Our customers are small food and packaging firms where someone still lifts cartons off a conveyor all day. I want a palletizing cell they can drop beside the line: a platform with a cobot arm, a vacuum gripper and a Euro pallet (1200 x 800 x 144 mm) on each long side. One pallet fills while the other is swapped. Cartons are 500 x 300 x 260 mm, up to 10 kg, and arrive at one end on a conveyor 700 mm high. Stacks go up to 2 m, pallet included. Six cartons a minute is plenty.

With both pallets docked it should take no more than 2.5 x 1.6 m of floor. They'll move it between lines with an ordinary pallet truck (forks 160 wide, 540 over both, 85 high when lowered), then fix it with four M12 floor anchors. Keep it under 350 kg without pallets, because some sites have a small goods lift. It runs from a 230 V, 10 A socket, rated at 1015 W. The halls are dry but full of cardboard dust, so make the arm IP54. People walk right past it and there's no fence. If the power fails, neither the arm nor the carton may come down. Keep the tool face to ISO 9409-1-50-4-M6 so other grippers fit.

We'll build about 300 a year. It's a mid-priced product: cost matters, but not more than reliability. We're machine builders with our own sheet-metal and machining shop. Big tools won't pay back at that number, and our deburring tumbler only takes small pieces, so the edges of anything large get finished by hand.

The designer's answer:

**What the stack asks of the arm**

Seven layers of 260 mm on a 144 mm pallet make 1964 mm, the tallest stack under 2 m. The pallets dock 335 mm from the cell's centre line. The farthest carton then has its centre 350 mm along and 985 mm out from the column, a radius of 1045 mm. With the tool pointing down, the wrist offsets of 174.2 and 119.9 mm leave 911 mm from shoulder to wrist horizontally.

Gripper and last joint put the wrist 234 mm above the carton's top. That is 638 mm above the floor on the bottom layer and 2198 mm on the seventh. Carrying a carton in over its neighbours adds 260 mm, so 2458 mm. The links are 612.7 and 571.6 mm, together 1184 mm.

**Why the shoulder has to rise**

On a fixed post at the best middle height, the arm would need 1287 mm of reach. Lengthening it by 9 % would push the stretched shoulder torque from about 299 to 325 N m, against a reducer peak of 330. A single 450 mm lift, set at its best height, needs nearly 1140 mm. That works, but leaves 45 mm for an off-centre grip or a different gripper.

I choose two stages of 450 mm. The shoulder travels from 1036 to 1936 mm and the worst distance falls to 1050 mm, with 134 mm in hand. It costs a second motor and another tube.

Each stage runs at 40 mm/s, so full travel takes 11 s, too slow to use for every carton. The lift therefore moves once per layer. This works even at the top: any shoulder height from 1.70 to 1.93 m reaches both the conveyor and the seventh layer.

**A base that a pallet truck can enter**

Pallets close both long sides, so the fork tunnels run lengthwise. They are 236 mm wide and 101 mm high. Forks spanning 540 mm have 22 mm to spare outside and 16 mm above. Two folded hat channels of 6 mm steel form the tunnels and, between them, a 112 mm spine. Ribs and end plates carry a 5 mm floor and 5 mm decks, which close the top at 148 mm.

A plain 20 mm deck plate would be stiffer, but at 1250 x 666 mm it weighs 131 kg, about 100 kg more than 5 mm sheet. That breaks the mass limit. Thickness goes only under the column, as a 20 mm seat with four M10 bolts.

**A column that slides under a tilting load**

The arm and its carton hang to one side, tilting the column with about 300 N m. At full stroke the upper stage's guides are 130 mm apart, so each takes 300 / 0.13 = 2300 N. Acetal pads about 89 x 25 mm see about 1 MPa. Extruded tubes vary, so all sixteen pads have a shim picked to suit. Ball rails would avoid that fitting work, but need machined seats down three tubes.

Each lead screw is Tr16 x 8. Its motor's 5 N m gives 2π x 5 / 0.008 = 3900 N, or about 1960 N at half efficiency. The load is about 590 N and guide friction up to 650 N. The screw's lead angle is about 10 degrees, too steep to trust for holding, so each motor has a spring-applied brake.

**Six joints in three sizes**

A geared joint with 0.1 degree of backlash would move the carton 1.8 mm at 1045 mm radius, and six joints add up. I use hollow strain wave reducers, 100 to 1, with frameless motors behind them.

The shoulder is the hard case. Carton and gripper alone give 12.3 kg x 9.81 x 1.30 m = 157 N m when stretched out, and the arm's own weight brings this to an estimated 299 N m. The motor gives 4 x 100 x 0.7 = 280 N m continuously. The reducer is rated at 137 and peaks at 330. The elbow sees an estimated 140 N m against 105 continuous and 150 peak. Both work between rating and peak when stretched. Loaded moves are short, but whether the reducers bear this depends on the average torque over a cycle, which is still to be worked out.

Stock reducers of these sizes are too wide for the housings, so ours have standard gearing with special flanges. That ties us to a supplier.

Housings are cast A356. The links are drawn aluminium tubes, 110 x 5 and 85 x 3 mm, with bonded and dowelled collars. Bending in the upper tube stays under 8 MPa, so stiffness rules there. Large couplings carry torque on four 6 mm dowels. The most comes from the brake, which slips at 390 N m: 390 / 4 / 0.0655 = 1490 N each, or 53 MPa. Ten M5 screws clamp the fit.

**Nothing falls when the power goes**

In each joint a sprung pin drops between the arms of a star on the motor shaft. If it catches at speed, the star slips between two bronze discs. On the large joint that happens at 0.18 x 2 x 810 N x 13.5 mm = 3.9 N m, or 390 N m at the output, above the 299 it must hold. The pin may need 60 degrees of motor turn to catch, which is 0.6 degrees at the joint. From a standstill, the shoulder alone can let the tool sag 14 mm before that. The load has then put in 299 x 0.0105 = 3.1 J, and the brake's spare 390 - 299 = 91 N m needs another 45 mm at the tool to take them up: about 60 mm in all. The elbow's brake, with 190 N m against 140, can add 27 mm. Friction in the reducers takes something off. You asked that the arm not come down at all, so this misses the brief. The drives have to stay under power until every pin bears on its star, and the energy store for that is still to be worked out.

If the power fails while a carton is being lowered, it goes farther. At 1 m/s, carton and gripper alone carry 6 J, which adds about 90 mm. The controller therefore lowers cartons at no more than 0.25 m/s, where they carry 0.4 J and add about 6 mm. The longest way down, 556 mm from the conveyor to the bottom layer, then takes 2.2 of the 10 s for each carton. The drop is to be measured.

**Holding cardboard**

Sixteen 30 mm cups at 0.6 bar pull 16 x 707 mm² x 0.06 = 680 N in theory, against 98 N for the carton. Non-return valves keep the vacuum if the pump stops, but only for a while, because cardboard lets air through. A battery unit on the component plate therefore carries the whole 24 V rail through a power cut: the 10 W pump, and the computer and pendant that release the carton, an estimated 60 W together. It holds 25.6 V x 3 Ah = 77 Wh. Four fifths of that last about an hour, while the lamps blink red. In that time one person holds the carton and another releases it from the pendant. The battery charges at 10 W, and only while the lifts stand, so the cell's peak power stays the same. Four folding arms carry twelve cups, so the gripper suits other cartons too. The tool flange hangs on a force sensor, which feels every load at the tool. The 0.5 mm gap round the flange would let dust in to the sensor, so a ring of 0.5 mm rubber is glued under the sensor's housing. Its bore is 0.6 mm smaller than the flange, and its inner half is free to give.

**Cables that rise 900 mm**

A loose loop beside the column would catch on cartons. The arm's cable and the upper lift's lead run in a drag chain, then up a duct inside a steel sleeve. Only smooth walls pass the cover, and its opening leaves 3 mm round the sleeve and the tube beside it, too little for a fingertip. A plain square opening with room for the chain's anchor would leave over 10 mm there. The front cover slides in from the sleeve's side, so nothing of it can lie between sleeve and tube. That slit is 4.5 mm wide, and up to 7 mm at the sleeve's corners, where ISO 13857 reckons with a finger up to 20 mm deep. Either the slit is narrowed, or it must be shown that the moving sleeve can't pinch there. At the one corner of the tube that the front cover slides past, the opening stays square and the gap widens to 11 mm, but nothing moves behind it. At full stroke the chain bar's foot is still 93 mm inside the sleeve. In the arm, the leads pass through a 10 mm bore in each joint and are gripped at both ends, so they twist there and not at their plugs.

**Making 300 a year**

Base and cabinet are laser-cut, folded and welded, with no dies. Large sheets have their edges brushed at the bench. Column tubes are extruded, about 195 m of each profile a year. Housings are sand cast round one core and machined where other pieces fit. Moulds are kept to small parts, caps and pendant shells. Motors, reducers, bearings, valves and the cabinet's electronics are bought; the joints' boards are made to our own drawings.

**Putting it together, and getting back in**

The base is welded and coated, then takes the decks, column, component plate and control box. The cabinet shells come in from the sides with their doors, then the two covers close round the column. The arm is coupled joint by joint from its foot, with its leads threaded on the way. They are plugged in before the caps close. The gripper goes on last.

For service, the caps expose every joint's board, and the control box has a lifting handle. The doors open only with the pallet away and the arm raised. Large couplings have dowel holes reamed through both pieces, so those pieces must be replaced as pairs.

**Check against the brief**

- 10 kg cartons: not shown. Holding one still at full stretch takes an estimated 299 of 330 N m at the shoulder and 140 of 150 at the elbow, which leaves under a tenth for acceleration and error. The peaks of a whole cycle have to be worked out; if they are too high, the moves must be gentler or the reducers larger. Both lie above the continuous ratings, so motor heat and reducer life are to be tested.
- 2 m stack: met, with 134 mm of reach left at the worst place.
- Conveyor at 700 mm: met. A carton against the base's end needs 1159 of 1184 mm at full lift.
- Six cartons a minute: to be tested, with the lowering speed limited.
- Floor space: met, 2270 x 1375 mm.
- Swapping one pallet while the other fills: each slides out on its own side, watched by two sensors. How the controller keeps the arm off that side is still to be settled.
- Pallet truck: met. M12 anchors: met, with 13.5 mm holes.
- Mass: met at the declared 314.7 kg, to be confirmed on a scale.
- Supply: met, 615 W for arm and controls plus 2 x 200 W for the lifts, 1015 W.
- IP54: to be tested. Lip seals, gaskets, rubber bands and the lip round the tool flange are in place. Whether that lip leaves the force sensor's reading alone is to be tested too.
- Working without a fence: to be tested, by measuring contact forces. One gap already fails: with the lift down, the sleeve's hanger stops 14 mm above the outer rim, where a finger needs 25 mm by ISO 13854. The gap must be guarded, or the hanger raised by 11 mm together with the chain bar's head and the adapter plate, which clear it by only 25 and 35 mm.
- Power failure: not met yet. A standing arm holds only after the sag above, and how far a moving one slips is to be tested. The carton is held for about an hour, and can drop if nobody has taken it off by then. Over the seventh layer its underside hangs at up to 1964 mm, too high to take it off safely from the floor. The cell needs a catch that holds without power and a safe way to reach the carton; whether an attended hour would do instead is a question for you. Vacuum on dusty cardboard is to be tested.
- Tool face: met, with four M6 on a 50 mm circle, a 63 mm boss, a 31.5 mm recess and a 6 mm pin hole.
- Cost: not costed. Special reducers and hand-picked shims are the items to watch.

**What still holds up its release**

The model that follows doesn't yet have the energy store that keeps the drives under power until the pins bear, a catch that holds the carton without power, or a safe gap under the sleeve's hanger. These hold up its release, for the people walking past.

design.py (build123d, millimetres) builds the pieces and their assembly, and ends with product, the parts list, where each made piece names the folder of its shop programs. Its other words: bodies: what moves as one, the first standing still; joins: how the copies of a body hold; joints: a tree, each at 0 in the pose drawn; stops: copies that meet at the end of a range; couples: gears, screws, belts and cables; cables: drawn only; order: each copy with the way it comes from, and how far; show: about six seconds of the product at work; stands: false if it is held, hung or bolted down; mounted: what a wall, door or bench holds; yearly: how many are made in a year; spec: the ratings, loads, sizes and flows of such a product; drives: what moves each axis; tools: tool points with their payload; tolerances: datums, sizes and fits that matter, by piece. Part 1 of 5:

FILE: design.py
"""Two-pallet palletizing cell: steel platform, lifting column, six-axis collaborative arm and vacuum gripper."""

from collections import defaultdict
from contextlib import contextmanager
from functools import cache
from math import asin, copysign, cos, degrees, hypot, radians, sin, sqrt, tan
from types import SimpleNamespace

from build123d import *


UP = (Align.CENTER, Align.CENTER, Align.MIN)
DOWN = (Align.CENTER, Align.CENTER, Align.MAX)
CUT = Mode.SUBTRACT
BOTH = (-1, 1)

# Metric threads: pitch, tap drill and clearance hole
PITCH = {3: 0.5, 4: 0.7, 5: 0.8, 6: 1, 8: 1.25, 10: 1.5}
TAP_DRILL = {3: 2.5, 4: 3.3, 5: 4.2, 6: 5, 8: 6.8, 10: 8.5}
CLEAR = {3: 3.4, 4: 4.5, 5: 5.5, 6: 6.6, 8: 9, 10: 11}
RUN_OUT = 3  # pitches of drilled hole under a blind thread
POINT = 0.182  # of a 140 degree drill, in diameters
SUNK_HEAD = 2.24  # ISO 10642 head, in thread diameters
PLAY = 0.04  # of a turned pilot in its bore
SOCKET_PLAY = 0.05  # of a spigot in its bored socket
TIGHT = 0.04  # of a press fit
RING_FIT = 0.01  # of a bearing ring: k5 on the shaft, M7 in the bore
BOND = 0.06  # of a bonded seat
EDGE_BREAK = 0.3  # brushed onto the cut edges of base and cabinet before they are coated

# Pallets (EN 13698-1) and cartons
PALLET = (1200, 800, 144)
PALLET_X, PALLET_Y, PALLET_OUT = -100, 735, 600
CARTON = (300, 500, 260)
LAYERS = 6

# Arm: distances between the axes
FOOT_Z = 855
SHOULDER_RISE, UPPER_ARM, FOREARM = 180.7, 612.7, 571.6
UPPER_ARM_SIDE, FOREARM_SIDE, WRIST_SIDE = 176, 39, 174.2
WRIST_REACH, FLANGE_REACH = 119.9, 116.6
SEAM = 1  # between a housing and the link that its output carries
BAND_T, BAND_STRETCH = 1.5, 1.75
HEAD_SINK = 0.3  # of the radial screws under a band

# The boards of the three big joints and of the wrists, with the places of their plugs
DRIVE_BOARD = SimpleNamespace(name="Drive board", r=44.5, branch=(28, -12), signal=(28, -22.5), phases=[(26, y) for y in (10, 18, 26)], wire=2.2)
WRIST_BOARD = SimpleNamespace(name="Wrist board", r=34.5, branch=(18, -12), signal=(19, -21), phases=[(20, y) for y in (9.2, 14.7, 20.2)], wire=1.6)

# The three joint sizes. Heights run from the housing's front face toward its cap
# spring is the brake's disc spring: thickness, free height and newtons as fitted. Leads drop past the motor at the radius down.
# keys are the dowels between a coupling's radial screws, which carry its torque: diameter, length and angles.
# The reducers have stock gearing, but flanges and bolt circles to the arm maker's drawing: stock units, 147, 115 and 95 across, are too wide for the housings.
LARGE = SimpleNamespace(
    name="Large", d=151, wall=5, out=78, branch=97, crown=89, slant=13, blend=6, cap_screws=6, cap_taper=4, cap_round=12,
    band=13, socket=131, recess=107, radial=(10, 5, 20), keys=(6, 20, (36, 144, 216, 324)), seal=126, mouth=142, face=8, boss=62, hub_screws=(12, 5, 16), hub_pcd=80,
    gear=32, seat=32, flange_t=11, bolts=(12, 5, 20), bolt_pcd=131, ring_d=120, output_d=100, body_d=112, body_end=68, front=(40, 52),
    stator=100, stack=25, coil=6, gap_d=74, rotor=62, web=120, torque=4, rated=137, peak=330, speed=120, grams=(1750, 1050, 400, 440, 240, 250),
    spring=(0.9, 2.05, 810), board=DRIVE_BOARD, down=62.5)
MEDIUM = SimpleNamespace(
    name="Medium", d=117, wall=4, out=67, branch=76, crown=78, slant=19, blend=6, cap_screws=4, cap_taper=4, cap_round=11,
    band=11, socket=100, recess=82, radial=(8, 4, 16), keys=(5, 16, (0, 180)), seal=96, mouth=110.5, face=7, boss=50, hub_screws=(12, 4, 16), hub_pcd=62,
    gear=25, seat=27, flange_t=9, bolts=(12, 4, 16), bolt_pcd=101, ring_d=92, output_d=76, body_d=88, body_end=55, front=(30, 42),
    stator=70, stack=22, coil=5, gap_d=51, rotor=40, web=102, torque=1.5, rated=67, peak=150, speed=180, grams=(800, 480, 190, 200, 115, 125),
    spring=(0.7, 1.85, 390), board=DRIVE_BOARD, down=48)
SMALL = SimpleNamespace(
    name="Small", d=90, wall=3.8, out=60.4, branch=58.5, crown=54, slant=21, blend=4, cap_screws=3, cap_taper=3, cap_round=7,
    band=9, socket=76, recess=62, radial=(6, 3, 12), keys=(4, 12, (0, 180)), seal=72, mouth=84, face=6, boss=38, hub_screws=(8, 4, 12), hub_pcd=48,
    gear=20, seat=21, flange_t=6, bolts=(12, 3, 12), bolt_pcd=77.5, ring_d=71, output_d=58, body_d=70, body_end=41, front=(20, 32),
    stator=60, stack=10, coil=4.5, gap_d=43, rotor=33, web=74, torque=0.5, rated=35, peak=54, speed=180, grams=(400, 220, 90, 70, 65, 50),
    spring=(0.5, 1.65, 150), board=WRIST_BOARD, down=38)
WRIST_1_OUT = WRIST_SIDE - FOREARM_SIDE - SMALL.branch - SEAM  # the first wrist housing has a longer nose
RATIO = 100
RIM_OVER = 2  # the slanted rim clears the branch by this
GASKET_T, GASKET_SQUEEZED, CAP_WALL, CAP_LIP = 2, 1.3, 2.5, 3
CAP_SCREW, CAP_GRIP, CAP_THREAD, CAP_SPIGOT, CAP_WELL = (3, 16), 9, 9, 7.2, 6
SLEEVE_WALL = 4.5  # round the stator
BEARING_W, REAR_BEARING, TUBE_BEARING, SHAFT_SEAL_W = 7, (20, 32), (12, 18, 4), 4
BEARING_ROOM, END_PLAY, BEARING_SHIM = 0.3, 0.05, (28, 31.8)  # a shim behind the rear bearing is picked to leave the motor shaft this play

# The rear end is alike in all joints; heights from the web's rear face
WEB_T, WEB_BORE = 9, 29
SHAFT_BORE, STAR_SEAT, STAR_FLATS, STAR_PLAY = 14, 18, 16.4, 0.2
CABLE_TUBE, TUBE_STOP, TUBE_MOUTH, TUBE_SEAT_L = (12, 1), (10.5, 1), 0.8, 9
# The brake's star is squeezed between two keyed discs. With a friction of 0.18 it slips at about 4, 2 and 0.8 N m:
# more than the load at the motor (2.95, 1.4, 0.35), and less than the reducers bear for a moment (6.5, 2.8, 1.5)
DISC_Z, DISC_D, DISC_T, SPRING, CLIP_T, CLIP_GROOVE = 1, 36, 1.5, (18.3, 35.5, 1.3), 1.2, (17, 1.3)
STAR_Z, STAR_T, STAR_R, STAR_ROOT, STAR_ARMS = DISC_Z + DISC_T, 2, 26.5, 20, 6
SPRING_Z = STAR_Z + STAR_T + DISC_T
CLIP_Z = SPRING_Z + SPRING[2]
RING_T, MOTOR_RING_D, MOTOR_RING_Z, OUTPUT_RING_D, RING_HUB = 3, 32, CLIP_Z + CLIP_T, 22, (13.4, 0.5)
REAR_Z, REAR_T, REAR_WINDOW = 13, 5, (8, 8)
REAR_TOP = REAR_Z + REAR_T
SOLENOID_AT, SOLENOID_M, SOLENOID_D, SOLENOID_H, PIN_D, PIN_Z, PIN_STROKE = (-24.5, 0), 10, 13, 18.5, 5, STAR_Z + STAR_T + 0.7, 3
SHAFT_END, TUBE_END = MOTOR_RING_Z + RING_T, REAR_TOP + RING_HUB[1] + RING_T
BOARD_Z, BOARD_T, BOARD_BORE, STANDOFF_R = REAR_TOP + 6, 1.6, 14, 30.5
BOARD_TOP = BOARD_Z + BOARD_T
BULLET, PLUG_PITCH, PLUG_PIN, PLUG_L, PLUG_RISE = 5, 5.5, 2.5, (3, 7), 7.5  # a socket reaches 3 behind its pin, its plug 7 ahead
HOLLOW_PLUG_R, HOLLOW_PLUG_ANGLE, HOLLOW_SIGNAL, SIGNAL_PLUG = 26, 216, (-0.6, -16.5), (8.3, 4.3, 7.3)
BRAKE_SOCKET, THERMISTOR_SOCKET, SOCKET_H = (-13, 1), (23.3, 0), 4.3  # JST GH for the brake's 48 V, the smaller JST SH for the thermistor
THERMISTOR_WIRE, THERMISTOR_PITCH = 0.8, 1
READER, READER_AT, READER_HEAD = (11, 6), (0, -13.5), -2.5
LEAD_HOLE, BUS_D, BUS_PITCH, CORE_D, SIGNAL_PITCH, CORE_TURN = 10, 2.8, 2.9, 0.9, 1.25, 2.9
# A rubber insert in the board's bore and one in the hub's end of the cable tube squeeze the three leads, which twist between the two and nowhere else
GRIP_SLOT, GRIP_SQUEEZE, HUB_GRIP_L = (2 * BUS_PITCH + 2.5, 2.5), 0.3, 9
GAP_PAD, GAP_PAD_AT = (22, 18, 6.5), (1, 22)  # takes the bridge's heat from a drive board to the rear plate

# Foot, tubes, elbow and tool flange
FOOT_D, FOOT_H, FOOT_RIM, FOOT_BORE = 190, SHOULDER_RISE - LARGE.out - SEAM, 17, 150
FOOT_PCD, FOOT_POCKET, FOOT_SEAT, FOOT_PIN = 170, 19, 24, 8
FOOT_BOLTS = [(FOOT_PCD / 2 * cos(radians(a)), FOOT_PCD / 2 * sin(radians(a))) for a in range(0, 360, 90)]
FOOT_PINS = [(FOOT_PCD / 2 * cos(radians(a)), FOOT_PCD / 2 * sin(radians(a))) for a in (20, 160)]
UPPER_TUBE, FOREARM_TUBE = (110, 5), (85, 3)
COLLAR_LAP, LAP_BORE, LINK_PIN = 30, 0.6, 6  # bonded into the tube's bored end, and clocked by a dowel
LINK_PIN_ANGLE = {UPPER_TUBE: 180, FOREARM_TUBE: 90}
COLLARS = {"Shoulder collar": (LARGE, UPPER_TUBE, 22), "Upper elbow collar": (MEDIUM, UPPER_TUBE, 8),
           "Lower elbow collar": (MEDIUM, FOREARM_TUBE, 22), "Wrist collar": (SMALL, FOREARM_TUBE, 7)}
ELBOW_IN, ELBOW_OUT = UPPER_ARM_SIDE - FOREARM_SIDE - MEDIUM.out - SEAM, 72
UPPER_TUBE_L = UPPER_ARM - LARGE.branch - MEDIUM.branch - COLLARS["Shoulder collar"][2] - COLLARS["Upper elbow collar"][2]
FOREARM_TUBE_L = FOREARM - ELBOW_OUT - SMALL.branch - COLLARS["Lower elbow collar"][2] - COLLARS["Wrist collar"][2]
TOOL_L, FLANGE_T = FLANGE_REACH - SMALL.out - SEAM, 10
TOOL_BOSS, TOOL_BOSS_H, TOOL_PCD, TOOL_RECESS, TOOL_PIN, TOOL_PIN_DEPTH = 63, 4, 50, 31.5, 6, 7  # ISO 9409-1-50-4-M6
TOOL_BOLTS = [(TOOL_PCD / 2 * cos(radians(a)), TOOL_PCD / 2 * sin(radians(a))) for a in range(45, 360, 90)]
TOOL_SOCKET_Z = -17
GAUGE, GAUGE_PILOT, GAUGE_PCD, GAUGE_PIN, GAUGE_WEB, GAUGE_GAP = (60, 15), (20, 1.5), 44, 3, 6, 0.5  # the force sensor
FLANGE_LIP = (TOOL_BOSS - 0.6, 86, 0.5)  # bore, outside and thickness of the ring that closes the gap round the tool flange
GAUGE_Z = FLANGE_T - TOOL_L
GAUGE_TOP = GAUGE_Z + GAUGE[1]
FOOT_SOCKET_R, FOOT_SOCKET_Z, FOOT_SOCKET_M, FOOT_SOCKET_FACE = 86, 34, 20, 28

# Gripper; heights from the top of its manifold plate
CHANGER_D, CHANGER_H, CHANGER_RIM, NECK_D, COVER_H = 71, 13.6, 8, 68, 23
PIVOT, LOBE_R, WAIST, MANIFOLD_T, LID_T = 53, 20, 56, 18, 1.5
PIVOTS = [(PIVOT * i, PIVOT * j) for i, j in ((1, 1), (-1, 1), (-1, -1), (1, -1))]
PORTS = [(17 * i, 17 * j) for i in BOTH for j in BOTH]
NECK_SCREWS = [(28.5 * i, 12 * j) for i in BOTH for j in BOTH]
PUMP_BOX, PUMP_BOX_H, PUMP_ROOM, PUMP_HEADROOM, PUMP_H, EXHAUST = 79, 30, (23, 68, 24), 13, 36, (0, 20)
ARM_ROOT_R, ARM_W, ARM_ROOT_T, ARM_DROP, ARM_TIP_T, STRIP_T = 18, 26, 16, 29, 12, 5
WASHER_T, WASHER_SQUEEZED = 1.2, 1
ARM_CUPS = (35, 70, 105)
ARM_SLOPE, ARM_HEEL, HEAD_ROOM = (26, 76), 23, (20, 6)
CUP_D, CUP_H, G18, G18_PITCH, G18_DRILL = 30, 25, 9.73, 0.907, 8.8  # G1/8
CUP_NECK = (-9, -14.5)
CUP_FILTER, FITTING_END = (5.5, 3), CUP_NECK[1] - 2.4  # in the mouth of each fitting, reached by pulling the cup off
AIR, O_RING, O_RING_SEAT = 4, (5, 1.5), (8.1, 1.15)  # passages and their seals
VACUUM = 0.6  # bar below the room, at the cups
VALVE_SCREWS, VALVE_BASE, PUMP_SCREWS = [(23 * i, 0) for i in BOTH], 4, [(0, -24), (0, -12)]
RELIEF, RELIEF_DEPTH = [(38, -26, 5.2), (51, -39, 5.2), (51, 39, 5.2), (38, 26, 5.2)], 15
GRIPPER_DROP = CHANGER_H + CHANGER_RIM + COVER_H
GRIPPER_L = GRIPPER_DROP + MANIFOLD_T + PUMP_BOX_H + CUP_H

AZIMUTH, UPPER_ARM_ANGLE = -107.5, 12
WRIST_Z = PALLET[2] + CARTON[2] + GRIPPER_L + FLANGE_REACH
FOREARM_ANGLE = degrees(asin((WRIST_Z - FOOT_Z - SHOULDER_RISE - UPPER_ARM * sin(radians(UPPER_ARM_ANGLE))) / FOREARM))

# Base: two hat channels whose inner legs make the spine
BASE_L, BASE_HALF, ANCHORS, ANCHOR_D, TAB_END = 1250, 333, (1300, 639.6), 13.5, 675
CHANNEL_T, CHANNEL_R, TUNNEL_IN, TUNNEL_OUT, TUNNEL_H = 6, 8, 56, 292, 101
CHANNEL_TOP = TUNNEL_H + CHANNEL_T
PLATE_T, PLATE_R, DECK_Z = 5, 5, 148
PLATE_M, WIDE_HOLE = 5, 6.6  # threads in the plates, and holes that allow for the welded base
UNDER_DECK = DECK_Z - PLATE_T
END_FLANGE, RIB_X, RIB_FLANGE, SPINE_HOLE, SPINE_HOLE_Z = 60, 330, 48, 54, 86
FLOOR_HALF, EAR_X, EAR_Y, SKIRT_Z = 164.5, 500, 433, 7
END_SCREW_X, RIB_SCREW_X, END_SCREW_Y, RIB_SCREW_Y, EAR_SCREW_Y = 584, 300, (175, 275), (185, 275), 378
DECK_SCREWS = [(END_SCREW_X, EAR_SCREW_Y), *[(i * x, y) for i in BOTH for x, ys in ((END_SCREW_X, END_SCREW_Y), (RIB_SCREW_X, RIB_SCREW_Y)) for y in ys]]
SENSOR_Z, SENSOR_WINDOW, EAR_SENSOR_Y, SENSOR = 120, (26, 14), 380, (20, 31, 11)
SENSOR_SCREWS, SENSOR_HOLES, SENSOR_BRACKET_T = [(-21, -22), (21, -22)], [(-6, 26), (6, 26)], 3
SKIRT_SLOT, SKIRT_SLOT_X, SKIRT_SLOT_Z = (6, 24), PALLET_X - 85, 116
FLOOR_HOLES, FLOOR_GROMMET = [(-263, -70), (540, 0)], (28, 35)  # for the sensor leads
EARTH_POINTS, LUG_T = {name: (550, y) for name, y in zip(("right shell", "component plate", "control box", "inlet", "inlet plate", "left shell"), (-79, -57, -35, 35, 57, 79))}, 1.5
SEAT, SEAT_T = 300, 20

# Cabinet
CABINET_L, CABINET_W, CABINET_R, SHELL_T, SHELL_H = 1200, 340, 95, 3, 570
COVER_Z, COVER_OVER, RIM_W = DECK_Z + SHELL_H, 4, 28
RIM_SCREWS = [(i * x, y) for i in BOTH for x, y in ((150, 152), (420, 152), (582, 42))]
SEAM_SCREWS = [(-50, 152), (50, 152)]
SPARE_ENTRY, SPARE_HOLE = (480, 0), 28  # a plugged cable entry in the rear cover
OPENING_L, OPENING_H, OPENING_Z, DOOR_GAP, DOOR_T, DOOR_RIM = 958, 452, 435, 2.5, 2, 15
DOOR_W, DOOR_H = (OPENING_L - 3 * DOOR_GAP) / 2, OPENING_H - 2 * DOOR_GAP
HINGE_X, HINGE_Z, HINGE_H, HINGE_LEAF, HINGE_T, HINGE_HOLES = (OPENING_L - DOOR_GAP) / 2, (290, 575), 45, 21, 7, (14, 12)
PULL_X, PULL, LATCH_Z, PANEL_HOLE = 39, (30, 80), 238, 22.5
LATCH_GRIP = DOOR_RIM + SHELL_T + 0.6
KEEPER = (140, 69)
PLATE, PLATE_Y, PLATE_Z, PLATE_WINDOW, SHEET_T = (62, 104), 42, (260, 615), (36, 84), 2
PLATE_SCREWS = [(24 * i, 45 * j) for i in BOTH for j in BOTH]
LAMP_Y, BUTTON_Y, INLET = -17, 26, (27.5, 47.5)
EARTH_STUD, RIM_STUD, PANEL_STUD = (-5, -34), (465, 152), (0, -22)
PANEL_X, PANEL_Y, PANEL, PANEL_T, PANEL_FOOT = -400, 30, (270, 490), 2.5, 40
PANEL_BOLTS = [(-55, -22), (55, -22)]
PANEL_UNITS = {"Column controller": ((-70, 250), (100, 330, 60)), "Distributor": ((60, 300), (60, 150, 20)), "Battery unit": ((55, 427), (120, 90, 58))}

# Control box in the rear bay
BOX, BOX_X, BOX_T, BOX_FOOT, BOX_FLANGE = (460, 250, 400), 275, 1.2, 20, 45
BOX_SLOT, BOX_SLOT_Z, CLINCH_HOLE = (170, 30), 115, 5.4
# A membrane plate shuts each slot round its cables (y, z, diameter), so that all cooling air comes through the filter and crosses the box
ENTRY_Y = {"battery": -77, "column commands": -60, "column mains": -40, "arm": -20, "pendant": 45, "trunk": -55, "network": 50}
ENTRIES = {"Upper front entry": (-1, 1, [(ENTRY_Y[name], 0, d) for name, d in (("column commands", 5), ("column mains", 7), ("arm", 8), ("pendant", 6), ("battery", 5))]),
           "Lower front entry": (-1, -1, [(ENTRY_Y["trunk"], 0, 8), (ENTRY_Y["network"], 0, 5)]),
           "Lower rear entry": (1, -1, [(PLATE_Y, 5, 7), (EARTH_POINTS["control box"][1], -7, 3.5)]), "Upper rear entry": (1, 1, [])}
BOX_Z = DECK_Z + BOX_FOOT + BOX[2] / 2
BOX_STUDS, LID_STUD = [(110, -35), (60, -60)], (0, -150)
BOX_FEET = [(190 * i, 90 * j) for i in BOTH for j in BOTH]
LID_SCREWS = [(195 * i, 130 * j) for i in BOTH for j in BOTH]  # within the door opening
FAN, FAN_SCREWS, HANDLE_SPAN = 92, [(41.25 * i, 41.25 * j) for i in BOTH for j in BOTH], 150
BOX_UNITS = {"Arm supply": ((90, 115), (220, 110, 50)), "Control supply": ((-115, 115), (130, 98, 38)), "Safety board": ((-90, -50), (200, 120, 30)),
             "Control computer": ((120, -30), (130, 100, 35)), "Braking resistor": ((70, -130), (160, 40, 20)),
             "First contactor": ((-115, -148), (50, 50, 55)), "Second contactor": ((-50, -148), (50, 50, 55))}

# Teach pendant
PENDANT_W, PENDANT_FOOT, PENDANT_SHOULDER, PENDANT_TOP, PENDANT_FRONT, PENDANT_BACK, PENDANT_WALL = 300, -104, 106, 128, 18, 26, 2.5
SCREEN, STOP_AT, POWER_AT = (261, 163), (0, 104), (46, 102)
PENDANT_SCREWS = [(140 * i, y) for i in BOTH for y in (-60, 60)] + [(85 * i, y) for i in BOTH for y in (-94, 100)]
BRACKET_X, BRACKET_T, BRACKET_TILT, BRACKET_LEG, BRACKET_FOOT, LEG_Y, LEG_W, PENDANT_UP = -541, 6, 20, 215, 105, 40, 40, 153
BRACKET_BOLTS = [(x, LEG_Y * j) for x in (40, 85) for j in BOTH]
PENDANT_MOUNTS = [(LEG_Y * i, 35 * j) for i in BOTH for j in BOTH]
BUSH, BUSH_SLOT, FREEDRIVE_AT = (8, 14, 2.5), 8.6, (0, 70)  # neck, flange and its thickness
PENDANT_LIFT = BRACKET_LEG - PENDANT_UP - PENDANT_MOUNTS[0][1] + BUSH[1] / 2
PENDANT_LEAD, COVER_GROMMET = (-478, 0), (8, 14)

# Lifting column, in its own axes, which are turned 45 degrees in the cabinet
COLUMN = Location((PALLET_X, 0, 0), (0, 0, 45))
STROKE, COLUMN_WALL, COLUMN_T, SCREW_LEAD = 450, 4, 12, 8
COLUMN_FOOT, COLUMN_Z = 204, CHANNEL_TOP + SEAT_T
COLUMN_BOLTS = [(87 * i, 87 * j) for i in BOTH for j in BOTH]
OUTER = SimpleNamespace(size=163, corner=10, port=102, z0=COLUMN_Z + COLUMN_T, z1=787, pad=114)
MIDDLE = SimpleNamespace(size=146, corner=13, port=88, z0=157, z1=801, plate=181, pad=89)
INNER = SimpleNamespace(size=129, corner=16, port=74, z0=195, z1=FOOT_Z - COLUMN_T, plate=209)
GROOVE_Y, RIM_T, GUIDE_L, SLIDER, PEG_Y, PEG_Z, PEG_D = 17, 4, 24, (MIDDLE.pad, 25), 26, 8, 6
SHIM_T = 0.5  # behind each slider, picked from 0.1 to 0.9 to suit the two tubes
GUIDE_GAP = (OUTER.size - MIDDLE.size) / 2 - COLUMN_WALL
# The upper guides (pad is their width) bear beside their tube's solid corners, and their ears lie at their ends, near the rim's screws
PAD_BORDER, PAD_POCKET, PAD_SHIM_T, PAD_EAR, PAD_EAR_IN, RIM_GAP = 3, 0.5, 1, (12, 2, 7), 8, 0.6  # the pads' shims are picked from 0.6 to 1.4
SPINDLE_AT, GEARBOX, NUT, NUT_PCD = (-29, 30), (56, 114, 36), (26, 30, 48, 8), 38
CAN, CAN_Y, SCREW_SHANK = (52, 130), -58, 25  # the motor stands on its gearbox, beside the screw
GEARBOX_SCREWS = [(19 * i, 19 * j) for i in BOTH for j in BOTH]
ADAPTER, ADAPTER_EDGE_HOLES = 200, (9, 42, 85)
CLIP_Y, CLIP_THREAD = 92, 8
CLIP_SCREWS = [(x, CLIP_Y) for x in (-56, 40)]
SLEEVE_GAP = 3  # in the cover, round tube, chain anchor and sleeve; no fingertip enters a gap under 4
UPPER_LEAD_HOLE, LOWER_LEAD_HOLE, COLUMN_GROMMET = (-22, 817), (-SPINDLE_AT[0], 148), (8, 14)
END_PIN, END_PIN_DEPTH, PIN_TO_SCREW, SOLE_PIN_ASIDE = (5, 16), 9, 10.5, 6.5  # dowels between a tube's end and its plate, and how far they go into the tube

# Drag chain: outside and inside, wide by high. Its two cables (diameter, place across) lie side by side on the bend's neutral line
CHAIN, CHAIN_ROOM, CHAIN_R, ARM_CABLE, LIFT_CABLE = (27, 15), (20, 10.5), 48, (8, -4), (6, 4.5)
BAR_Y, BAR_T, BAR_HEAD_W = 60, 3, 30
CHAIN_Y, CHAIN_ENDS, CHAIN_LOOP_Z = (BAR_Y - 2 * CHAIN_R, BAR_Y), (686, 295), 205
# The cables go up a duct behind the bar, and both run in a sleeve that hangs from the middle tube. At full stroke the sleeve's foot is still
# under the cover and the bar's foot still 93 down the sleeve, so only smooth walls pass the cover and the outer rim
DUCT, DUCT_TOP, SLEEVE, SLEEVE_FOOT, HANGER_T, BOX_TUBE = (30, 20), 815, (40, 30), 255, 3, (1.5, 3)  # the last: wall and corner of both tubes
SLEEVE_TOP, FINGER_GAP = MIDDLE.z1 + RIM_T + HANGER_T, 25
ANCHOR_Y, ANCHOR_Z, ANCHOR_T = -62, (733, 772), 8
CHAIN_X = -OUTER.size / 2 - ANCHOR_T - DUCT[0] / 2
BAR_X, SLEEVE_X = CHAIN_X - DUCT[0] / 2, CHAIN_X - BAR_T / 2


# ---------------------------------------------------------------- features that many pieces share

def broken(points):
    """An outline whose corners (a, b, size) are chamfered."""
    out = []
    for k, p in enumerate(points):
        for q in (points[k - 1], points[(k + 1) % len(points)]) if len(p) > 2 else ():
            f = p[2] / hypot(q[0] - p[0], q[1] - p[1])
            out.append((p[0] + (q[0] - p[0]) * f, p[1] + (q[1] - p[1]) * f))
        out += [p] * (len(p) == 2)
    return out


def profile(points, plane=Plane.XZ):
    """A sketch through points, with chamfers."""
    with BuildSketch(plane) as sketch:
        with BuildLine():
            Polyline(*broken(points), close=True)
        make_face()
    return sketch.sketch


def rounded(points, plane=Plane.XY):
    """A sketch whose corners (a, b, radius) are rounded."""
    with BuildSketch(plane) as sketch:
        with BuildLine():
            Polyline(*[p[:2] for p in points], close=True)
        make_face()
        for p in (p for p in points if len(p) > 2):
            fillet(sketch.vertices().sort_by_distance((p[0], p[1], 0))[0], p[2])
    return sketch.sketch


def ring(inner, outer, z0, z1):
    return profile([(inner / 2, z0), (outer / 2, z0), (outer / 2, z1), (inner / 2, z1)])


def circle_of(pcd, count, start=0):
    return [(pcd / 2 * cos(radians(start + k * 360 / count)), pcd / 2 * sin(radians(start + k * 360 / count))) for k in range(count)]


def at_height(points, z):
    return [(x, y, z) for x, y in points]


def facing(origin, normal, x_dir=None):
    """A place whose z axis is the normal."""
    return Plane(origin=origin, x_dir=x_dir, z_dir=normal).location


def looking_down(points, z):
    return [facing((x, y, z), (0, 0, -1)) for x, y in points]


def radial(r, z, count):
    return [Rot(0, 0, (k + 0.5) * 360 / count) * Pos(r, 0, z) * Rot(0, 90, 0) for k in range(count)]


def drilled(places, d, depth):
    with Locations(*places):
        Cylinder(d / 2, depth, align=DOWN, mode=CUT)


def blind(places, d, depth):
    """A hole that ends in the drill's point."""
    drilled(places, d, depth)
    with Locations(*places):
        add(Solid.make_cone(0, d / 2, POINT * d, Plane.XY.offset(-depth - POINT * d)), mode=CUT)


def tapped(places, m, depth):
    drilled(places, m, depth)
    drilled(places, TAP_DRILL[m], depth + RUN_OUT * PITCH[m])


def countersunk(places, m, depth, sink=0):
    drilled(places, CLEAR[m], depth)
    r = SUNK_HEAD * m / 2 + sink
    with Locations(*places):
        add(Solid.make_cone(1, r + 0.5, r - 0.5, Plane.XY.offset(1 - r)), mode=CUT)


def hexagon(across_flats, z):
    with BuildSketch(Plane.XY.offset(z)) as sketch:
        RegularPolygon(across_flats / 2, 6, major_radius=False)
    return sketch.sketch


def block(length, width, z0, z1, radius=0, at=(0, 0)):
    """A block on the builder that is open, with rounded upright edges."""
    with BuildSketch(Plane.XY.offset(z0)) as plan:
        with Locations(at):
            RectangleRounded(length, width, radius) if radius else Rectangle(length, width)
    extrude(plan.sketch, z1 - z0)


# ---------------------------------------------------------------- screws

@cache
def make_screw(kind, m, length):
    key = {3: 2.5, 4: 3, 5: 4, 6: 5, 8: 6, 10: 8}.get(m, 2) if kind == "ISO4762" else {3: 2, 4: 2.5, 5: 3, 6: 4}.get(m, 2)
    tip = [(0, -length), (m / 2, -length, 0.1 * m)]
    with BuildPart() as screw:
        if kind == "ISO4762":
            r, top = {3: 5.5, 4: 7, 5: 8.5, 6: 10, 8: 13, 10: 16}[m] / 2, m
            revolve(profile([*tip, (m / 2, 0), (r, 0), (r, top, 0.09 * m), (0, top)]), Axis.Z)
        elif kind == "ISO10642":
            r, top = SUNK_HEAD * m / 2, 0
            revolve(profile([*tip, (m / 2, m / 2 - r), (r, 0), (0, 0)]), Axis.Z)
        else:
            r, top = {2.9: 5.5, 3: 5.7, 4: 7.6, 5: 9.5, 6: 10.5}[m] / 2, 2.4 if kind == "TAPPING" else 0.55 * m
            with BuildSketch(Plane.XZ):
                with BuildLine():
                    Polyline((0.42 * r, top), (0, top), (0, -length), (0.4 * m, -length), (m / 2, 0.1 * m - length), (m / 2, 0), (r, 0), (r, 0.15 * top))
                    RadiusArc((r, 0.15 * top), (0.42 * r, top), -1.3 * r)
                make_face()
            revolve(axis=Axis.Z)
        extrude(hexagon(key, top), -(0.55 if kind == "ISO4762" else 0.4) * m, mode=CUT)
    return screw.part


def make_set_screw(m, length):
    with BuildPart() as screw:
        revolve(profile([(0, -length), (m / 2, -length, 0.7), (m / 2, 0, 0.4), (0, 0)]), Axis.Z)
        extrude(hexagon(m / 2, 0), -2, mode=CUT)
    return screw.part


def make_stud(m, length):
    with BuildPart() as stud:
        revolve(profile([(0, 0), (m / 2, 0), (m / 2, length, 0.6), (0, length)]), Axis.Z)
    return stud.part


def make_nut(m, across_flats, height):
    with BuildPart() as nut:
        extrude(hexagon(across_flats, 0), height)
        revolve(profile([(m / 2, 0), (0.58 * across_flats, 0, 0.6), (0.58 * across_flats, height, 0.6), (m / 2, height)]), Axis.Z, mode=Mode.INTERSECT)
    return nut.part


def make_dowel(d, length):
    with BuildPart() as pin:
        Cylinder(d / 2, length, align=UP)
        chamfer(pin.edges().filter_by(GeomType.CIRCLE), d / 10)
    return pin.part


# ---------------------------------------------------------------- arm: joint housings and caps

def rim_plane(s, out):
    """The slanted rim under the cap; it is highest over the branch."""
    return Plane(origin=(0, 0, out + RIM_OVER + s.d / 2 * (1 - tan(radians(s.slant)))), x_dir=(cos(radians(s.slant)), 0, sin(radians(s.slant))),
                 z_dir=(-sin(radians(s.slant)), 0, cos(radians(s.slant))))


def branch_mouth(s, out):
    return facing((s.branch, 0, out), (1, 0, 0), (0, 0, 1))


def cap_seats(s, out):
    """Where the cap's spigots seat in the housing."""
    return [(x, y, round(rim_plane(s, out).origin.Z + x * tan(radians(s.slant)) - 3, 1)) for x, y in circle_of(s.d - 2 * s.wall - 8, s.cap_screws, 180 / s.cap_screws)]


def stack_z(s):
    """Front and rear face of the stator's laminations."""
    return s.body_end + 3 + s.coil, s.body_end + 3 + s.coil + s.stack


def lead_z(s):
    return stack_z(s)[1] + 1


def socket_screws(s):
    return radial(s.d / 2 - BAND_T, -s.band / 2, s.radial[0])


def key_places(s, r, z):
    return [Rot(0, 0, a) * Pos(r, 0, z) * Rot(0, 90, 0) for a in s.keys[2]]


def socket_keys(s):
    return key_places(s, s.d / 2 - BAND_T, -s.band / 2)


def socket_holes(s, mouth):
    """A ring of radial countersinks, and the dowels' holes between them."""
    countersunk([mouth * p for p in socket_screws(s)], s.radial[1], (s.d - s.socket) / 2, HEAD_SINK)
    drilled([mouth * p for p in socket_keys(s)], s.keys[0], (s.d - s.socket) / 2)


def socket(s, mouth):
    """The seat of a hub or collar: pilot bore, band groove and radial holes."""
    revolve(mouth * profile([(0, 0), (s.socket / 2 + 0.5, 0), (s.socket / 2, -0.5), (s.socket / 2, -s.band), (0, -s.band)]), Plane(mouth).location.z_axis, mode=CUT)
    revolve(mouth * ring(s.d - 2 * BAND_T, s.d + 2, -s.band, 0), Plane(mouth).location.z_axis, mode=CUT)
    socket_holes(s, mouth)


@cache
def housing_skin(d, out, branch, blend, extra=0):
    """Barrel and branch, blended where they meet."""
    with BuildPart() as skin:
        with Locations((0, 0, -30)):
            Cylinder(d / 2, out + d + 30, rotation=(0, 0, 180), align=UP)
        with Locations(facing((0, 0, out), (1, 0, 0), (0, 0, 1))):
            Cylinder(d / 2 - 0.5, branch + extra, align=UP)
        fillet([e for e in skin.edges() if e.geom_type not in (GeomType.LINE, GeomType.CIRCLE)], blend)
        split(bisect_by=Plane.XY.offset(-extra), keep=Keep.TOP)
    return skin.part


def housing_room(s, out, top):
    """The cored room: a ring round the stator's sleeve, open to the rear and into the branch"""
    inner, sleeve, shoulder, front = s.d / 2 - s.wall, s.stator / 2 + SLEEVE_WALL, s.body_d / 2 + SLEEVE_WALL, s.body_end + 6
    steps = [(inner, s.seat + 18, 2), (shoulder, s.seat + 18, 2), (shoulder, front, 2)] if inner - shoulder > 7 else [(inner, front, 2)]
    with BuildPart() as room:
        with Locations(facing((0, 0, out), (1, 0, 0), (0, 0, 1))):
            Cylinder(inner - 1.5, s.branch - s.band - 4, align=UP)
            Cylinder(s.socket / 2 - 3, s.branch, align=UP)
        Cylinder(s.d / 2 - 1, steps[0][1] + 3, align=UP, mode=CUT)
        Cylinder(inner - 3, out + s.d, align=UP, mode=CUT)
        revolve(profile([*steps, (sleeve, front, 2), (sleeve, s.web), (0, s.web), (0, top), (inner, top)]), Axis.Z)
        with Locations(*[(x, y, z - 14) for x, y, z in cap_seats(s, out)]):
            Cylinder(5.3, 23, align=UP, mode=CUT)
    return room.part


def housing_bore(s):
    """Seats of seal, reducer, stator and rear bearing, from the front."""
    stator, web, bearing = (s.stator + BOND) / 2, s.web - WEB_T, (REAR_BEARING[1] - RING_FIT) / 2
    return [(s.mouth / 2 + 0.5, 0), (s.mouth / 2, 0.5), (s.mouth / 2, s.seat), (s.body_d / 2, s.seat, 0.5), (s.body_d / 2, s.body_end + 1),
            (stator, s.body_end + 1, 0.5), (stator, stack_z(s)[1]), (stator - 1, stack_z(s)[1]), (stator - 1, web), (bearing, web, 0.3),
            (bearing, web + BEARING_W + BEARING_ROOM), (WEB_BORE / 2, web + BEARING_W + BEARING_ROOM), (WEB_BORE / 2, s.web)]


def reducer_bolts(s):
    return circle_of(s.bolt_pcd, s.bolts[0], 15)


STANDOFFS = circle_of(2 * STANDOFF_R, 3)


def make_housing(s, out):
    with BuildPart() as housing:
        add(housing_skin(s.d, out, s.branch, s.blend))
        split(bisect_by=rim_plane(s, out), keep=Keep.BOTTOM)
        revolve(ring(0, s.stator + 2 * SLEEVE_WALL - 0.5, s.web - WEB_T, s.web), Axis.Z)
        add(housing_room(s, out, out + s.d), mode=CUT)
        revolve(profile([(0, 0), *housing_bore(s), (0, s.web)]), Axis.Z, mode=CUT)
        socket(s, branch_mouth(s, out))
        tapped([facing((x, y, s.seat), (0, 0, -1)) for x, y in reducer_bolts(s)], s.bolts[1], s.bolts[2] - s.flange_t + 2)
        tapped(at_height(STANDOFFS, s.web), 3, 5.5)
        with Locations(*cap_seats(s, out)):
            Cylinder(CAP_SPIGOT / 2 + 0.2, 8, align=UP, mode=CUT)
        tapped(cap_seats(s, out), CAP_SCREW[0], CAP_THREAD)
        drilled([facing((s.stator / 2 + SLEEVE_WALL + 1, 0, lead_z(s)), (1, 0, 0))], LEAD_HOLE, SLEEVE_WALL + 4)
    return housing.part


def cap_dome(s, inset, below=0):
    """The cap's outer shape, or its room; z = 0 is the branch's axis."""
    low = rim_plane(s, 0).origin.Z - s.d / 2 * tan(radians(s.slant)) - 2
    r = s.d / 2 - 0.6 - inset
    with BuildPart() as dome:
        revolve(rounded([(0, low - below), (r + below * 0.05, low - below), (r - s.cap_taper, s.crown - inset, s.cap_round - inset), (0, s.crown - inset)], Plane.XZ), Axis.Z)
    return dome.part


def cap_outside(s):
    seat = rim_plane(s, 0).offset(GASKET_SQUEEZED)
    with BuildPart() as lip:
        Cylinder(s.d / 2 + 0.7, s.d, align=UP)
        split(bisect_by=seat.offset(CAP_LIP), keep=Keep.BOTTOM)
        chamfer(lip.faces().sort_by(Axis.Z)[-1].edges(), 1)
        add(cap_dome(s, 0))
        split(bisect_by=seat, keep=Keep.TOP)
    return lip.part


def cap_wells(s, d, drop=0):
    """From each screw's head up through the rounded edge."""
    with BuildPart() as wells:
        for x, y, z in cap_seats(s, 0):
            with Locations((x, y, z + CAP_GRIP - drop)):
                Cone(d / 2, d / 2 + (s.crown - z) * 0.01, s.crown - z, align=UP)
    return wells.part


def cap_room(s, share=1):
    with BuildPart() as room:
        add(cap_dome(s, CAP_WALL * share))
        add(cap_wells(s, CAP_WELL + 4.4 * share, 2.5 * share), mode=CUT)
    return room.part


def cap_spigots(s):
    with BuildPart() as spigots:
        with Locations(*cap_seats(s, 0)):
            Cone(CAP_SPIGOT / 2 - 0.15, CAP_SPIGOT / 2, CAP_GRIP - 1, align=UP)
    return spigots.part


def cap_holes(s):
    with BuildPart() as holes:
        with Locations(*cap_seats(s, 0)):
            Cone(CLEAR[3] / 2 - 0.05, CLEAR[3] / 2 + 0.05, CAP_GRIP, align=UP)
    return holes.part


def make_cap(s):
    with BuildPart() as cap:
        add(cap_outside(s))
        add(cap_room(s), mode=CUT)
        add(cap_spigots(s))
        add(cap_wells(s, CAP_WELL), mode=CUT)
        add(cap_holes(s), mode=CUT)
    return cap.part


def make_gasket(s):
    with BuildPart() as gasket:
        with BuildSketch():
            for r, mode in ((s.d / 2, Mode.ADD), (s.d / 2 - s.wall, CUT)):
                Ellipse(r / cos(radians(s.slant)), r, mode=mode)
        extrude(amount=GASKET_T)
    return gasket.part


def make_band(s):
    """Its bore is drawn as moulded, before it is stretched into its groove."""
    with BuildPart() as band:
        revolve(ring(s.d - 2 * BAND_T - BAND_STRETCH, s.d, -s.band, 0), Axis.Z)
    return band.part


# ---------------------------------------------------------------- arm: inside a joint

def hub_profile(s):
    end, spigot, boss, seat, bore = -SEAM - s.band, (s.socket - SOCKET_PLAY) / 2, (s.boss - PLAY) / 2, (s.front[1] - RING_FIT) / 2, (CABLE_TUBE[0] + BOND) / 2
    return [(s.recess / 2, end, 0.5), (spigot, end, 0.8), (spigot, 0), (s.seal / 2, 0), (s.seal / 2, s.face, 0.8), (boss, s.face), (boss, s.face + 9, 0.5),
            (seat, s.face + 9, 0.3), (seat, s.face + 2), (seat - 1.5, s.face + 2), (seat - 1.5, s.face + 1), (bore, s.face + 1, 0.5),
            (bore, TUBE_STOP[1]), (TUBE_STOP[0] / 2, TUBE_STOP[1]), (TUBE_STOP[0] / 2, 0, TUBE_MOUTH), (s.recess / 2, 0)]


def hub_bolts(s):
    return circle_of(s.hub_pcd, s.hub_screws[0])


def spigot_threads(s, z):
    return radial(s.socket / 2, z, s.radial[0])


def spigot_holes(s, z):
    wall = (s.socket - s.recess) / 2 + 1
    drilled(spigot_threads(s, z), s.radial[1], wall)
    drilled(key_places(s, s.socket / 2, z), s.keys[0], wall)


def make_hub(s):
    with BuildPart() as hub:
        revolve(profile(hub_profile(s)), Axis.Z)
        drilled(at_height(hub_bolts(s), s.face), CLEAR[s.hub_screws[1]], s.face)
        spigot_holes(s, -SEAM - s.band / 2)
    return hub.part


def shaft_seal(s):
    """Bore and outside of the lip seal between reducer and motor."""
    return s.front[0] + 5, s.front[0] + 12


def shaft_profile(s):
    nose, journal, rotor, web, (z0, z1) = s.face + 2, (s.front[0] + RING_FIT) / 2, (s.rotor - BOND) / 2, s.web - WEB_T, stack_z(s)
    cam, rear, star, end = (s.front[0] + 3 + TIGHT) / 2, (REAR_BEARING[0] + RING_FIT) / 2, (STAR_SEAT - BOND) / 2, s.web + SHAFT_END
    land, shoulder = shaft_seal(s)[0] / 2, REAR_BEARING[0] / 2 + 1.5
    bore = [(SHAFT_BORE / 2, z1 - 4), (s.front[0] / 2 - 3, z1 - 4)] if s.front[0] > REAR_BEARING[0] else []
    return [(s.front[0] / 2 - 3, nose), (journal, nose, 0.4), (journal, nose + BEARING_W), (cam, nose + BEARING_W, 0.4), (cam, s.body_end - 4), (land, s.body_end - 4, 0.4),
            (land, z0 - 3), (rotor, z0 - 3, 0.5), (rotor, z1 + 2), (rotor + 1.5, z1 + 2), (rotor + 1.5, z1 + 4), (shoulder, z1 + 4), (shoulder, web), (rear, web),
            (rear, s.web + DISC_Z, 0.3), (star, s.web + DISC_Z), (star, end, 0.4), (SHAFT_BORE / 2, end), *bore]


def make_shaft(s):
    with BuildPart() as shaft:
        revolve(profile(shaft_profile(s)), Axis.Z)
        revolve(ring(CLIP_GROOVE[0], STAR_SEAT, s.web + MOTOR_RING_Z - CLIP_GROOVE[1], s.web + MOTOR_RING_Z), Axis.Z, mode=CUT)
        with Locations(*[(STAR_FLATS * i, 0, s.web + DISC_Z) for i in BOTH]):  # two flats drive the brake discs
            Box(STAR_FLATS, STAR_SEAT, SHAFT_END, align=UP, mode=CUT)
    return shaft.part


def cable_tube_length(s):
    return s.web + TUBE_END - TUBE_STOP[1]

def make_cable_tube(s):
    """Its rear end is ground for the bearing and the encoder ring."""
    (d, wall), end = CABLE_TUBE, cable_tube_length(s)
    with BuildPart() as tube:
        revolve(ring(d - 2 * wall, d, 0, end), Axis.Z)
        revolve(ring(d - BOND, d, end - TUBE_SEAT_L, end), Axis.Z, mode=CUT)
    return tube.part


def make_brake_star():
    with BuildPart() as star:
        with BuildSketch() as plan:
            Circle(STAR_ROOT)
            with PolarLocations(STAR_ROOT, STAR_ARMS, 30):
                RectangleRounded(2 * (STAR_R - STAR_ROOT), 6, 1)
            fillet([v for v in plan.vertices() if abs(hypot(v.X, v.Y) - STAR_ROOT) < 0.01 and abs(v.Y) > 0.01], 1.5)
        extrude(amount=STAR_T)
        Hole((STAR_SEAT + STAR_PLAY) / 2)
    return star.part


def make_brake_disc():
    with BuildPart() as disc:
        with BuildSketch() as keyed:
            Circle((STAR_SEAT + STAR_PLAY) / 2)
            Rectangle(STAR_FLATS + STAR_PLAY, 2 * STAR_SEAT, mode=Mode.INTERSECT)
        Cylinder(DISC_D / 2, DISC_T, align=UP)
        extrude(keyed.sketch, DISC_T, mode=CUT)
    return disc.part


def make_disc_spring(s):
    """As fitted, with its rim on the brake disc and its eye under the circlip."""
    (bore, d, h), t = SPRING, s.spring[0]
    with BuildPart() as spring:
        revolve(profile([(bore / 2, h - t), (d / 2 - 0.5, 0), (d / 2, 0), (d / 2, t), (bore / 2 + 0.5, h), (bore / 2, h)]), Axis.Z)
    return spring.part


def make_circlip():
    r, lug, gap = CLIP_GROOVE[0] / 2, 3.9, 3.6
    with BuildPart() as clip:
        with BuildSketch():
            with Locations((0, 0.5)):
                Circle(r + 1.9)
            Rectangle(gap + 8, r + lug, align=(Align.CENTER, Align.MAX))
            Circle(r + lug, mode=Mode.INTERSECT)
            Circle(r, mode=CUT)
            Rectangle(gap, 2 * r, align=(Align.CENTER, Align.MAX), mode=CUT)
            with Locations(*[((gap / 2 + 2) * i, -r - 1.2) for i in BOTH]):
                Circle(1, mode=CUT)
        extrude(amount=CLIP_T)
    return clip.part


WRIST_BOSSES = [p[:2] for p in cap_seats(SMALL, 0)]
READER_WINDOW = (READER_AT[0], READER_AT[1] + READER_HEAD)


def make_rear_plate():
    """Carries the brake solenoid, the cable tube's bearing and the board."""
    _, d, width = TUBE_BEARING
    with BuildPart() as plate:
        Cylinder(WRIST_BOARD.r, REAR_T, align=DOWN)
        drilled(WRIST_BOSSES, 11.4, REAR_T)
        drilled(STANDOFFS, 3.2, REAR_T)
        drilled([SOLENOID_AT], SOLENOID_M, REAR_T)
        window(Pos(*READER_WINDOW), REAR_WINDOW, 1.6, REAR_T)
        revolve(profile([(0, 0), (d / 2 + 0.3, 0), ((d - RING_FIT) / 2, -0.3), ((d - RING_FIT) / 2, -width), (d / 2 - 1, -width), (d / 2 - 1, -REAR_T), (0, -REAR_T)]), Axis.Z, mode=CUT)
    return plate.part


def plug_places(board):
    """Where the power plugs stand; their leads leave along x."""
    return {"hollow": Rot(0, 0, HOLLOW_PLUG_ANGLE + 180) * Pos(-HOLLOW_PLUG_R, 0), "branch": Pos(*board.branch), **{p: Pos(*at) for p, at in zip("UVW", board.phases)}}


def signal_places(board):
    return {"hollow": Pos(*HOLLOW_SIGNAL) * Rot(0, 0, 90), "branch": Pos(*board.signal) * Rot(0, 0, 180)}


def poles(count):
    return [(0, ((count - 1) / 2 - k) * PLUG_PITCH) for k in range(count)]


def make_board(board):
    with BuildPart() as bare:
        with BuildSketch():
            Circle(board.r)
            Circle(BOARD_BORE / 2, mode=CUT)
            with Locations(SOLENOID_AT):
                Circle(SOLENOID_D / 2 + 1, mode=CUT)
            if board is WRIST_BOARD:
                with Locations(SOLENOID_AT):
                    Rectangle(board.r, SOLENOID_D + 2, align=(Align.MAX, Align.CENTER), mode=CUT)
                with Locations(*WRIST_BOSSES):
                    Circle(6, mode=CUT)
        extrude(amount=BOARD_T)
        drilled(at_height(STANDOFFS, BOARD_T), 3.2, BOARD_T)
        drilled([place * Pos(*p, BOARD_T) for role, place in plug_places(board).items() for p in poles(1 if role in "UVW" else 2)], PLUG_PIN, BOARD_T)
    return bare.part


def roller_track(s, gap):
    """The vee of the crossed rollers between the output ring and the outer ring."""
    r, z = s.output_d / 2 + gap, (s.face + s.seat - 2) / 2
    return [(r, z - 3), (r + 3, z), (r, z + 3)]


def make_circular_spline(s):
    teeth, seal, r = s.gear * 1.27 + 0.3, shaft_seal(s)[1] / 2, s.output_d / 2 + 0.3
    with BuildPart() as spline:
        revolve(profile([(r, s.face + 1), (s.ring_d / 2, s.face + 1, 0.5), (s.ring_d / 2, s.seat - s.flange_t), (s.mouth / 2 - 0.3, s.seat - s.flange_t), (s.mouth / 2 - 0.3, s.seat),
                         ((s.body_d - PLAY) / 2, s.seat), ((s.body_d - PLAY) / 2, s.body_end, 0.8), (seal + 3, s.body_end), (seal + 3, s.body_end + 1), (seal, s.body_end + 1, 0.3),
                         (seal, s.body_end - 3), (teeth, s.body_end - 3),
                         (teeth, s.body_end - 4 - s.gear / 2), (teeth + 3, s.body_end - 4 - s.gear / 2), (teeth + 3, s.seat - 1), (r, s.seat - 1), *roller_track(s, 0.3)[::-1]]), Axis.Z)
        drilled(at_height(reducer_bolts(s), s.seat), CLEAR[s.bolts[1]], s.flange_t)
    return spline.part


def make_flexspline(s):
    teeth = s.gear * 1.27
    with BuildPart() as cup:
        revolve(profile([(s.boss / 2, s.face, 0.5), (s.output_d / 2, s.face), *roller_track(s, 0), (s.output_d / 2, s.seat - 2), (teeth, s.seat - 2), (teeth, s.body_end - 4),
                         (teeth - 1, s.body_end - 4), (teeth - 1, s.seat - 2), (s.boss / 2, s.seat - 2)]), Axis.Z)
        drilled([facing((x, y, s.face), (0, 0, -1)) for x, y in hub_bolts(s)], s.hub_screws[1], s.hub_screws[2] - s.face + 2)
    return cup.part


def make_wave_generator(s):
    bore, r, z0, z1 = s.front[0] / 2 + 1.5, s.gear * 1.27 - 1.3, s.body_end - 4 - s.gear / 2, s.body_end - 4
    with BuildPart() as cam:
        revolve(profile([(bore, z0), (bore + 3, z0), (bore + 3, z0 + 3), (r - 4, z0 + 3), (r - 4, z0), (r, z0), (r, z1), (bore, z1, 0.5)]), Axis.Z)
    return cam.part


def make_bearing_ring(size, outer):
    w = (*size, BEARING_W)[2]
    r, mid, vee = size[outer] / 2, (size[0] + size[1]) / 4 - w / 7 + (0.15 if outer else -0.15), 1.5 * w / 7
    with BuildPart() as race:
        revolve(profile([(r, 0, vee / 5), (r, w, vee / 5), (mid, w), (mid, w / 2 + vee), (mid + vee, w / 2), (mid, w / 2 - vee), (mid, 0)]), Axis.Z)
    return race.part


def make_bearing_shim():
    with BuildPart() as shim:
        revolve(ring(*BEARING_SHIM, END_PLAY, BEARING_ROOM), Axis.Z)
    return shim.part


def make_lip_seal(bore, d, width):
    r, t = bore / 2, 1.5 if d - bore > 10 else 1
    with BuildPart() as seal:
        revolve(profile([(r + t * 2 / 3, 0), (d / 2, 0), (d / 2, width, t / 3), (d / 2 - t, width), (d / 2 - t, t), (r + 1.5 * t, t), (r + 1.5 * t, width - 1),
                         (r + t * 2 / 3, width - 1), (r, width - 1 - 0.8 * t)]), Axis.Z)
    return seal.part


def make_stator(s):
    with BuildPart() as stack:
        revolve(ring(s.gap_d, s.stator, 0, s.stack), Axis.Z)
        with PolarLocations(s.gap_d / 2, 18):
            Box(2.4, 1.2, s.stack, align=UP, mode=CUT)
    return stack.part


def make_windings(s):
    inner, outer = s.gap_d / 2 + 1.3, s.stator / 2 - 2
    with BuildPart() as coils:
        for z, way in ((0, -1), (s.stack, 1)):
            revolve(profile([(inner, z), (outer, z), (outer, z + way * s.coil, 1.4), (inner, z + way * s.coil, 1.4)]), Axis.Z)
        with Locations((0, 0, -s.coil), (0, 0, s.stack + s.coil)):
            with PolarLocations((inner + outer) / 2, 18, 10):
                Box(outer - inner + 2, 1, 1.5 * s.coil, mode=CUT)
    return coils.part


def make_rotor(s):
    with BuildPart() as rotor:
        revolve(ring(s.rotor, s.gap_d - 1.2, -2, s.stack + 2), Axis.Z)
        with PolarLocations(s.gap_d / 2 - 0.6, 20):
            Box(4, 0.5, 2 * s.stack + 6, mode=CUT)
    return rotor.part


def make_solenoid():
    """z = 0 is its shoulder on the rear plate. Without power a spring pushes its pin between the star's arms."""
    nose = PIN_Z + 0.3 - REAR_TOP
    with BuildPart() as body:
        revolve(profile([(0, nose), (4.4, nose, 0.5), (4.4, -REAR_T), (SOLENOID_M / 2, -REAR_T), (SOLENOID_M / 2, 0), (SOLENOID_D / 2 - 0.2, 0), (SOLENOID_D / 2 - 0.2, SOLENOID_H, 0.5), (0, SOLENOID_H)]), Axis.Z)
        extrude(Rot(0, 0, 30) * hexagon(SOLENOID_D, 0), 3)
        drilled([facing((0, 0, nose), (0, 0, -1))], PIN_D + 0.1, 6 - nose)
    return body.part


def make_solenoid_pin():
    with BuildPart() as pin:
        revolve(profile([(0, PIN_Z - REAR_TOP), (PIN_D / 2, PIN_Z - REAR_TOP, 0.5), (PIN_D / 2, 6), (0, 6)]), Axis.Z)
    return pin.part


def make_encoder_ring(bore, d, hub=None):
    with BuildPart() as disc:
        revolve(ring(bore, d, 0, RING_T), Axis.Z)
        if hub:
            revolve(ring(bore, hub[0], -hub[1], 0), Axis.Z)
    return disc.part


def make_encoder_reader():
    """Two read heads under the board, one over each ring."""
    with BuildPart() as reader:
        block(READER[1], READER[0], TUBE_END + 0.5 - BOARD_Z, 0)
        block(READER[1], READER[1], SHAFT_END + 0.5 - BOARD_Z, 0, at=(0, READER_HEAD))
    return reader.part


STANDOFF_SIZES = {"Standoff": (REAR_Z, 4.5, 7), "Board standoff": (BOARD_Z - REAR_TOP, REAR_T + 5, 4.5)}  # height, stud, thread


def make_standoff(height, stud_l, thread_l):
    with BuildPart() as post:
        extrude(hexagon(5.5, 0), height)
        Cylinder(1.5, stud_l, align=DOWN)
        drilled([(0, 0, height)], 3, thread_l)
    return post.part


def make_power_plug(count):
    """A socket on the board, with one round plug for each lead: these pass the cable tubes one by one."""
    with BuildPart() as plug:
        block(2 * PLUG_L[0], count * PLUG_PITCH - 0.1, 0, PLUG_RISE + 3, 0.8)
        with Locations(*[facing((0, y, PLUG_RISE), (1, 0, 0)) for _, y in poles(count)]):
            Cylinder(BULLET / 2, PLUG_L[1], align=UP)
    return plug.part


def make_signal_plug():
    with BuildPart() as plug:
        block(*SIGNAL_PLUG[:2], 0, SOCKET_H, 0.3)
        block(SIGNAL_PLUG[0] - 2, SIGNAL_PLUG[1] - 0.4, SOCKET_H, SIGNAL_PLUG[2], 0.3)
    return plug.part


def make_lead_grip(outline):
    """The leads lie side by side along y, and go in through the slit."""
    with BuildPart() as grip:
        revolve(profile(outline), Axis.Z)
        with BuildSketch():
            SlotOverall(*GRIP_SLOT, rotation=90)
            Rectangle(BOARD_BORE, 0.2, align=(Align.MIN, Align.CENTER))
        extrude(amount=HUB_GRIP_L, both=True, mode=CUT)
    return grip.part


def make_cable_holder():
    r, low = (BOARD_BORE + GRIP_SQUEEZE) / 2, -BOARD_T - 2
    return make_lead_grip([(0, 1), (r + 1.5, 1, 0.4), (r + 1.5, 0), (r, 0), (r, -BOARD_T), (r + 0.5, -BOARD_T), (r - 0.5, low), (0, low)])


def make_hub_grip():
    r = (CABLE_TUBE[0] - 2 * CABLE_TUBE[1] + GRIP_SQUEEZE) / 2
    return make_lead_grip([(0, -2), (r + 2, -2, 0.4), (r + 2, 0), (r, 0), (r, HUB_GRIP_L, 0.6), (0, HUB_GRIP_L)])


def make_gap_pad():
    with BuildPart() as pad:
        block(*GAP_PAD[:2], 0, GAP_PAD[2], 1)
    return pad.part


# ---------------------------------------------------------------- arm: foot, links and tool flange

def foot_profile():
    s, top = LARGE, FOOT_H - LARGE.band
    return [(FOOT_BORE / 2, 0, 0.5), (FOOT_D / 2, 0, 1), (FOOT_D / 2, FOOT_RIM), (s.d / 2, top, 0.8), (s.d / 2 - BAND_T, top), (s.d / 2 - BAND_T, FOOT_H), (s.socket / 2, FOOT_H, 0.5),
            (s.socket / 2, top), (s.socket / 2 - 4, top), (s.socket / 2 - 4, top - 8), (FOOT_BORE / 2, FOOT_SEAT)]


FOOT_SOCKET = Rot(0, 0, 45) * facing((FOOT_SOCKET_R, 0, FOOT_SOCKET_Z), (1, 0, 0), (0, -1, 0))


def make_foot():
    with BuildPart() as foot:
        revolve(profile(foot_profile()), Axis.Z)
        with BuildSketch(Plane.XY.offset(FOOT_SEAT)):  # screw pockets
            with PolarLocations(FOOT_PCD / 2, 4):
                Circle(FOOT_POCKET / 2 - 2)
                Polygon((-3.75, -6.5), (15, -17.3), (15, 17.3), (-3.75, 6.5), align=None)
        extrude(amount=FOOT_H - LARGE.band - FOOT_SEAT, mode=CUT)
        drilled(at_height(FOOT_BOLTS, FOOT_SEAT), CLEAR[8], FOOT_SEAT)
        drilled([FOOT_SOCKET * Pos(0, 0, 10)], FOOT_SOCKET_FACE, 10)
        drilled([FOOT_SOCKET], FOOT_SOCKET_M, 20)
        blind([facing((x, y, 0), (0, 0, -1)) for x, y in FOOT_PINS], FOOT_PIN + 0.1, 10)
        socket_holes(LARGE, Pos(0, 0, FOOT_H))
    return foot.part


def collar_profile(name):
    """A spigot for the socket, a flare, and a lap for the tube."""
    s, (d, wall), length = COLLARS[name]
    spigot, lap, end = (s.socket - SOCKET_PLAY) / 2, (d + LAP_BORE) / 2 - wall - 0.1, 0.3 - s.band
    bore = min(d / 2 - wall - 4, s.recess / 2)
    inside = [(bore, length - 3), (s.recess / 2, 0)] if bore < s.recess / 2 else []
    return [(s.recess / 2, end, 0.5), (spigot, end, 0.8), (spigot, 0), (s.d / 2, 0), (s.d / 2, 2.5), (d / 2, length), (lap, length),
            (lap, length + COLLAR_LAP, 1), (bore, length + COLLAR_LAP, 0.5), *inside]


def link_pin(tube, z):
    """The mouth of a dowel's hole, on the tube's outside."""
    return Rot(0, 0, LINK_PIN_ANGLE[tube]) * facing((tube[0] / 2, 0, z), (1, 0, 0))


def make_collar(name):
    s, tube, length = COLLARS[name]
    with BuildPart() as collar:
        revolve(profile(collar_profile(name)), Axis.Z)
        spigot_holes(s, -s.band / 2)
        drilled([link_pin(tube, length + COLLAR_LAP / 2)], LINK_PIN, tube[0] / 2)
    return collar.part
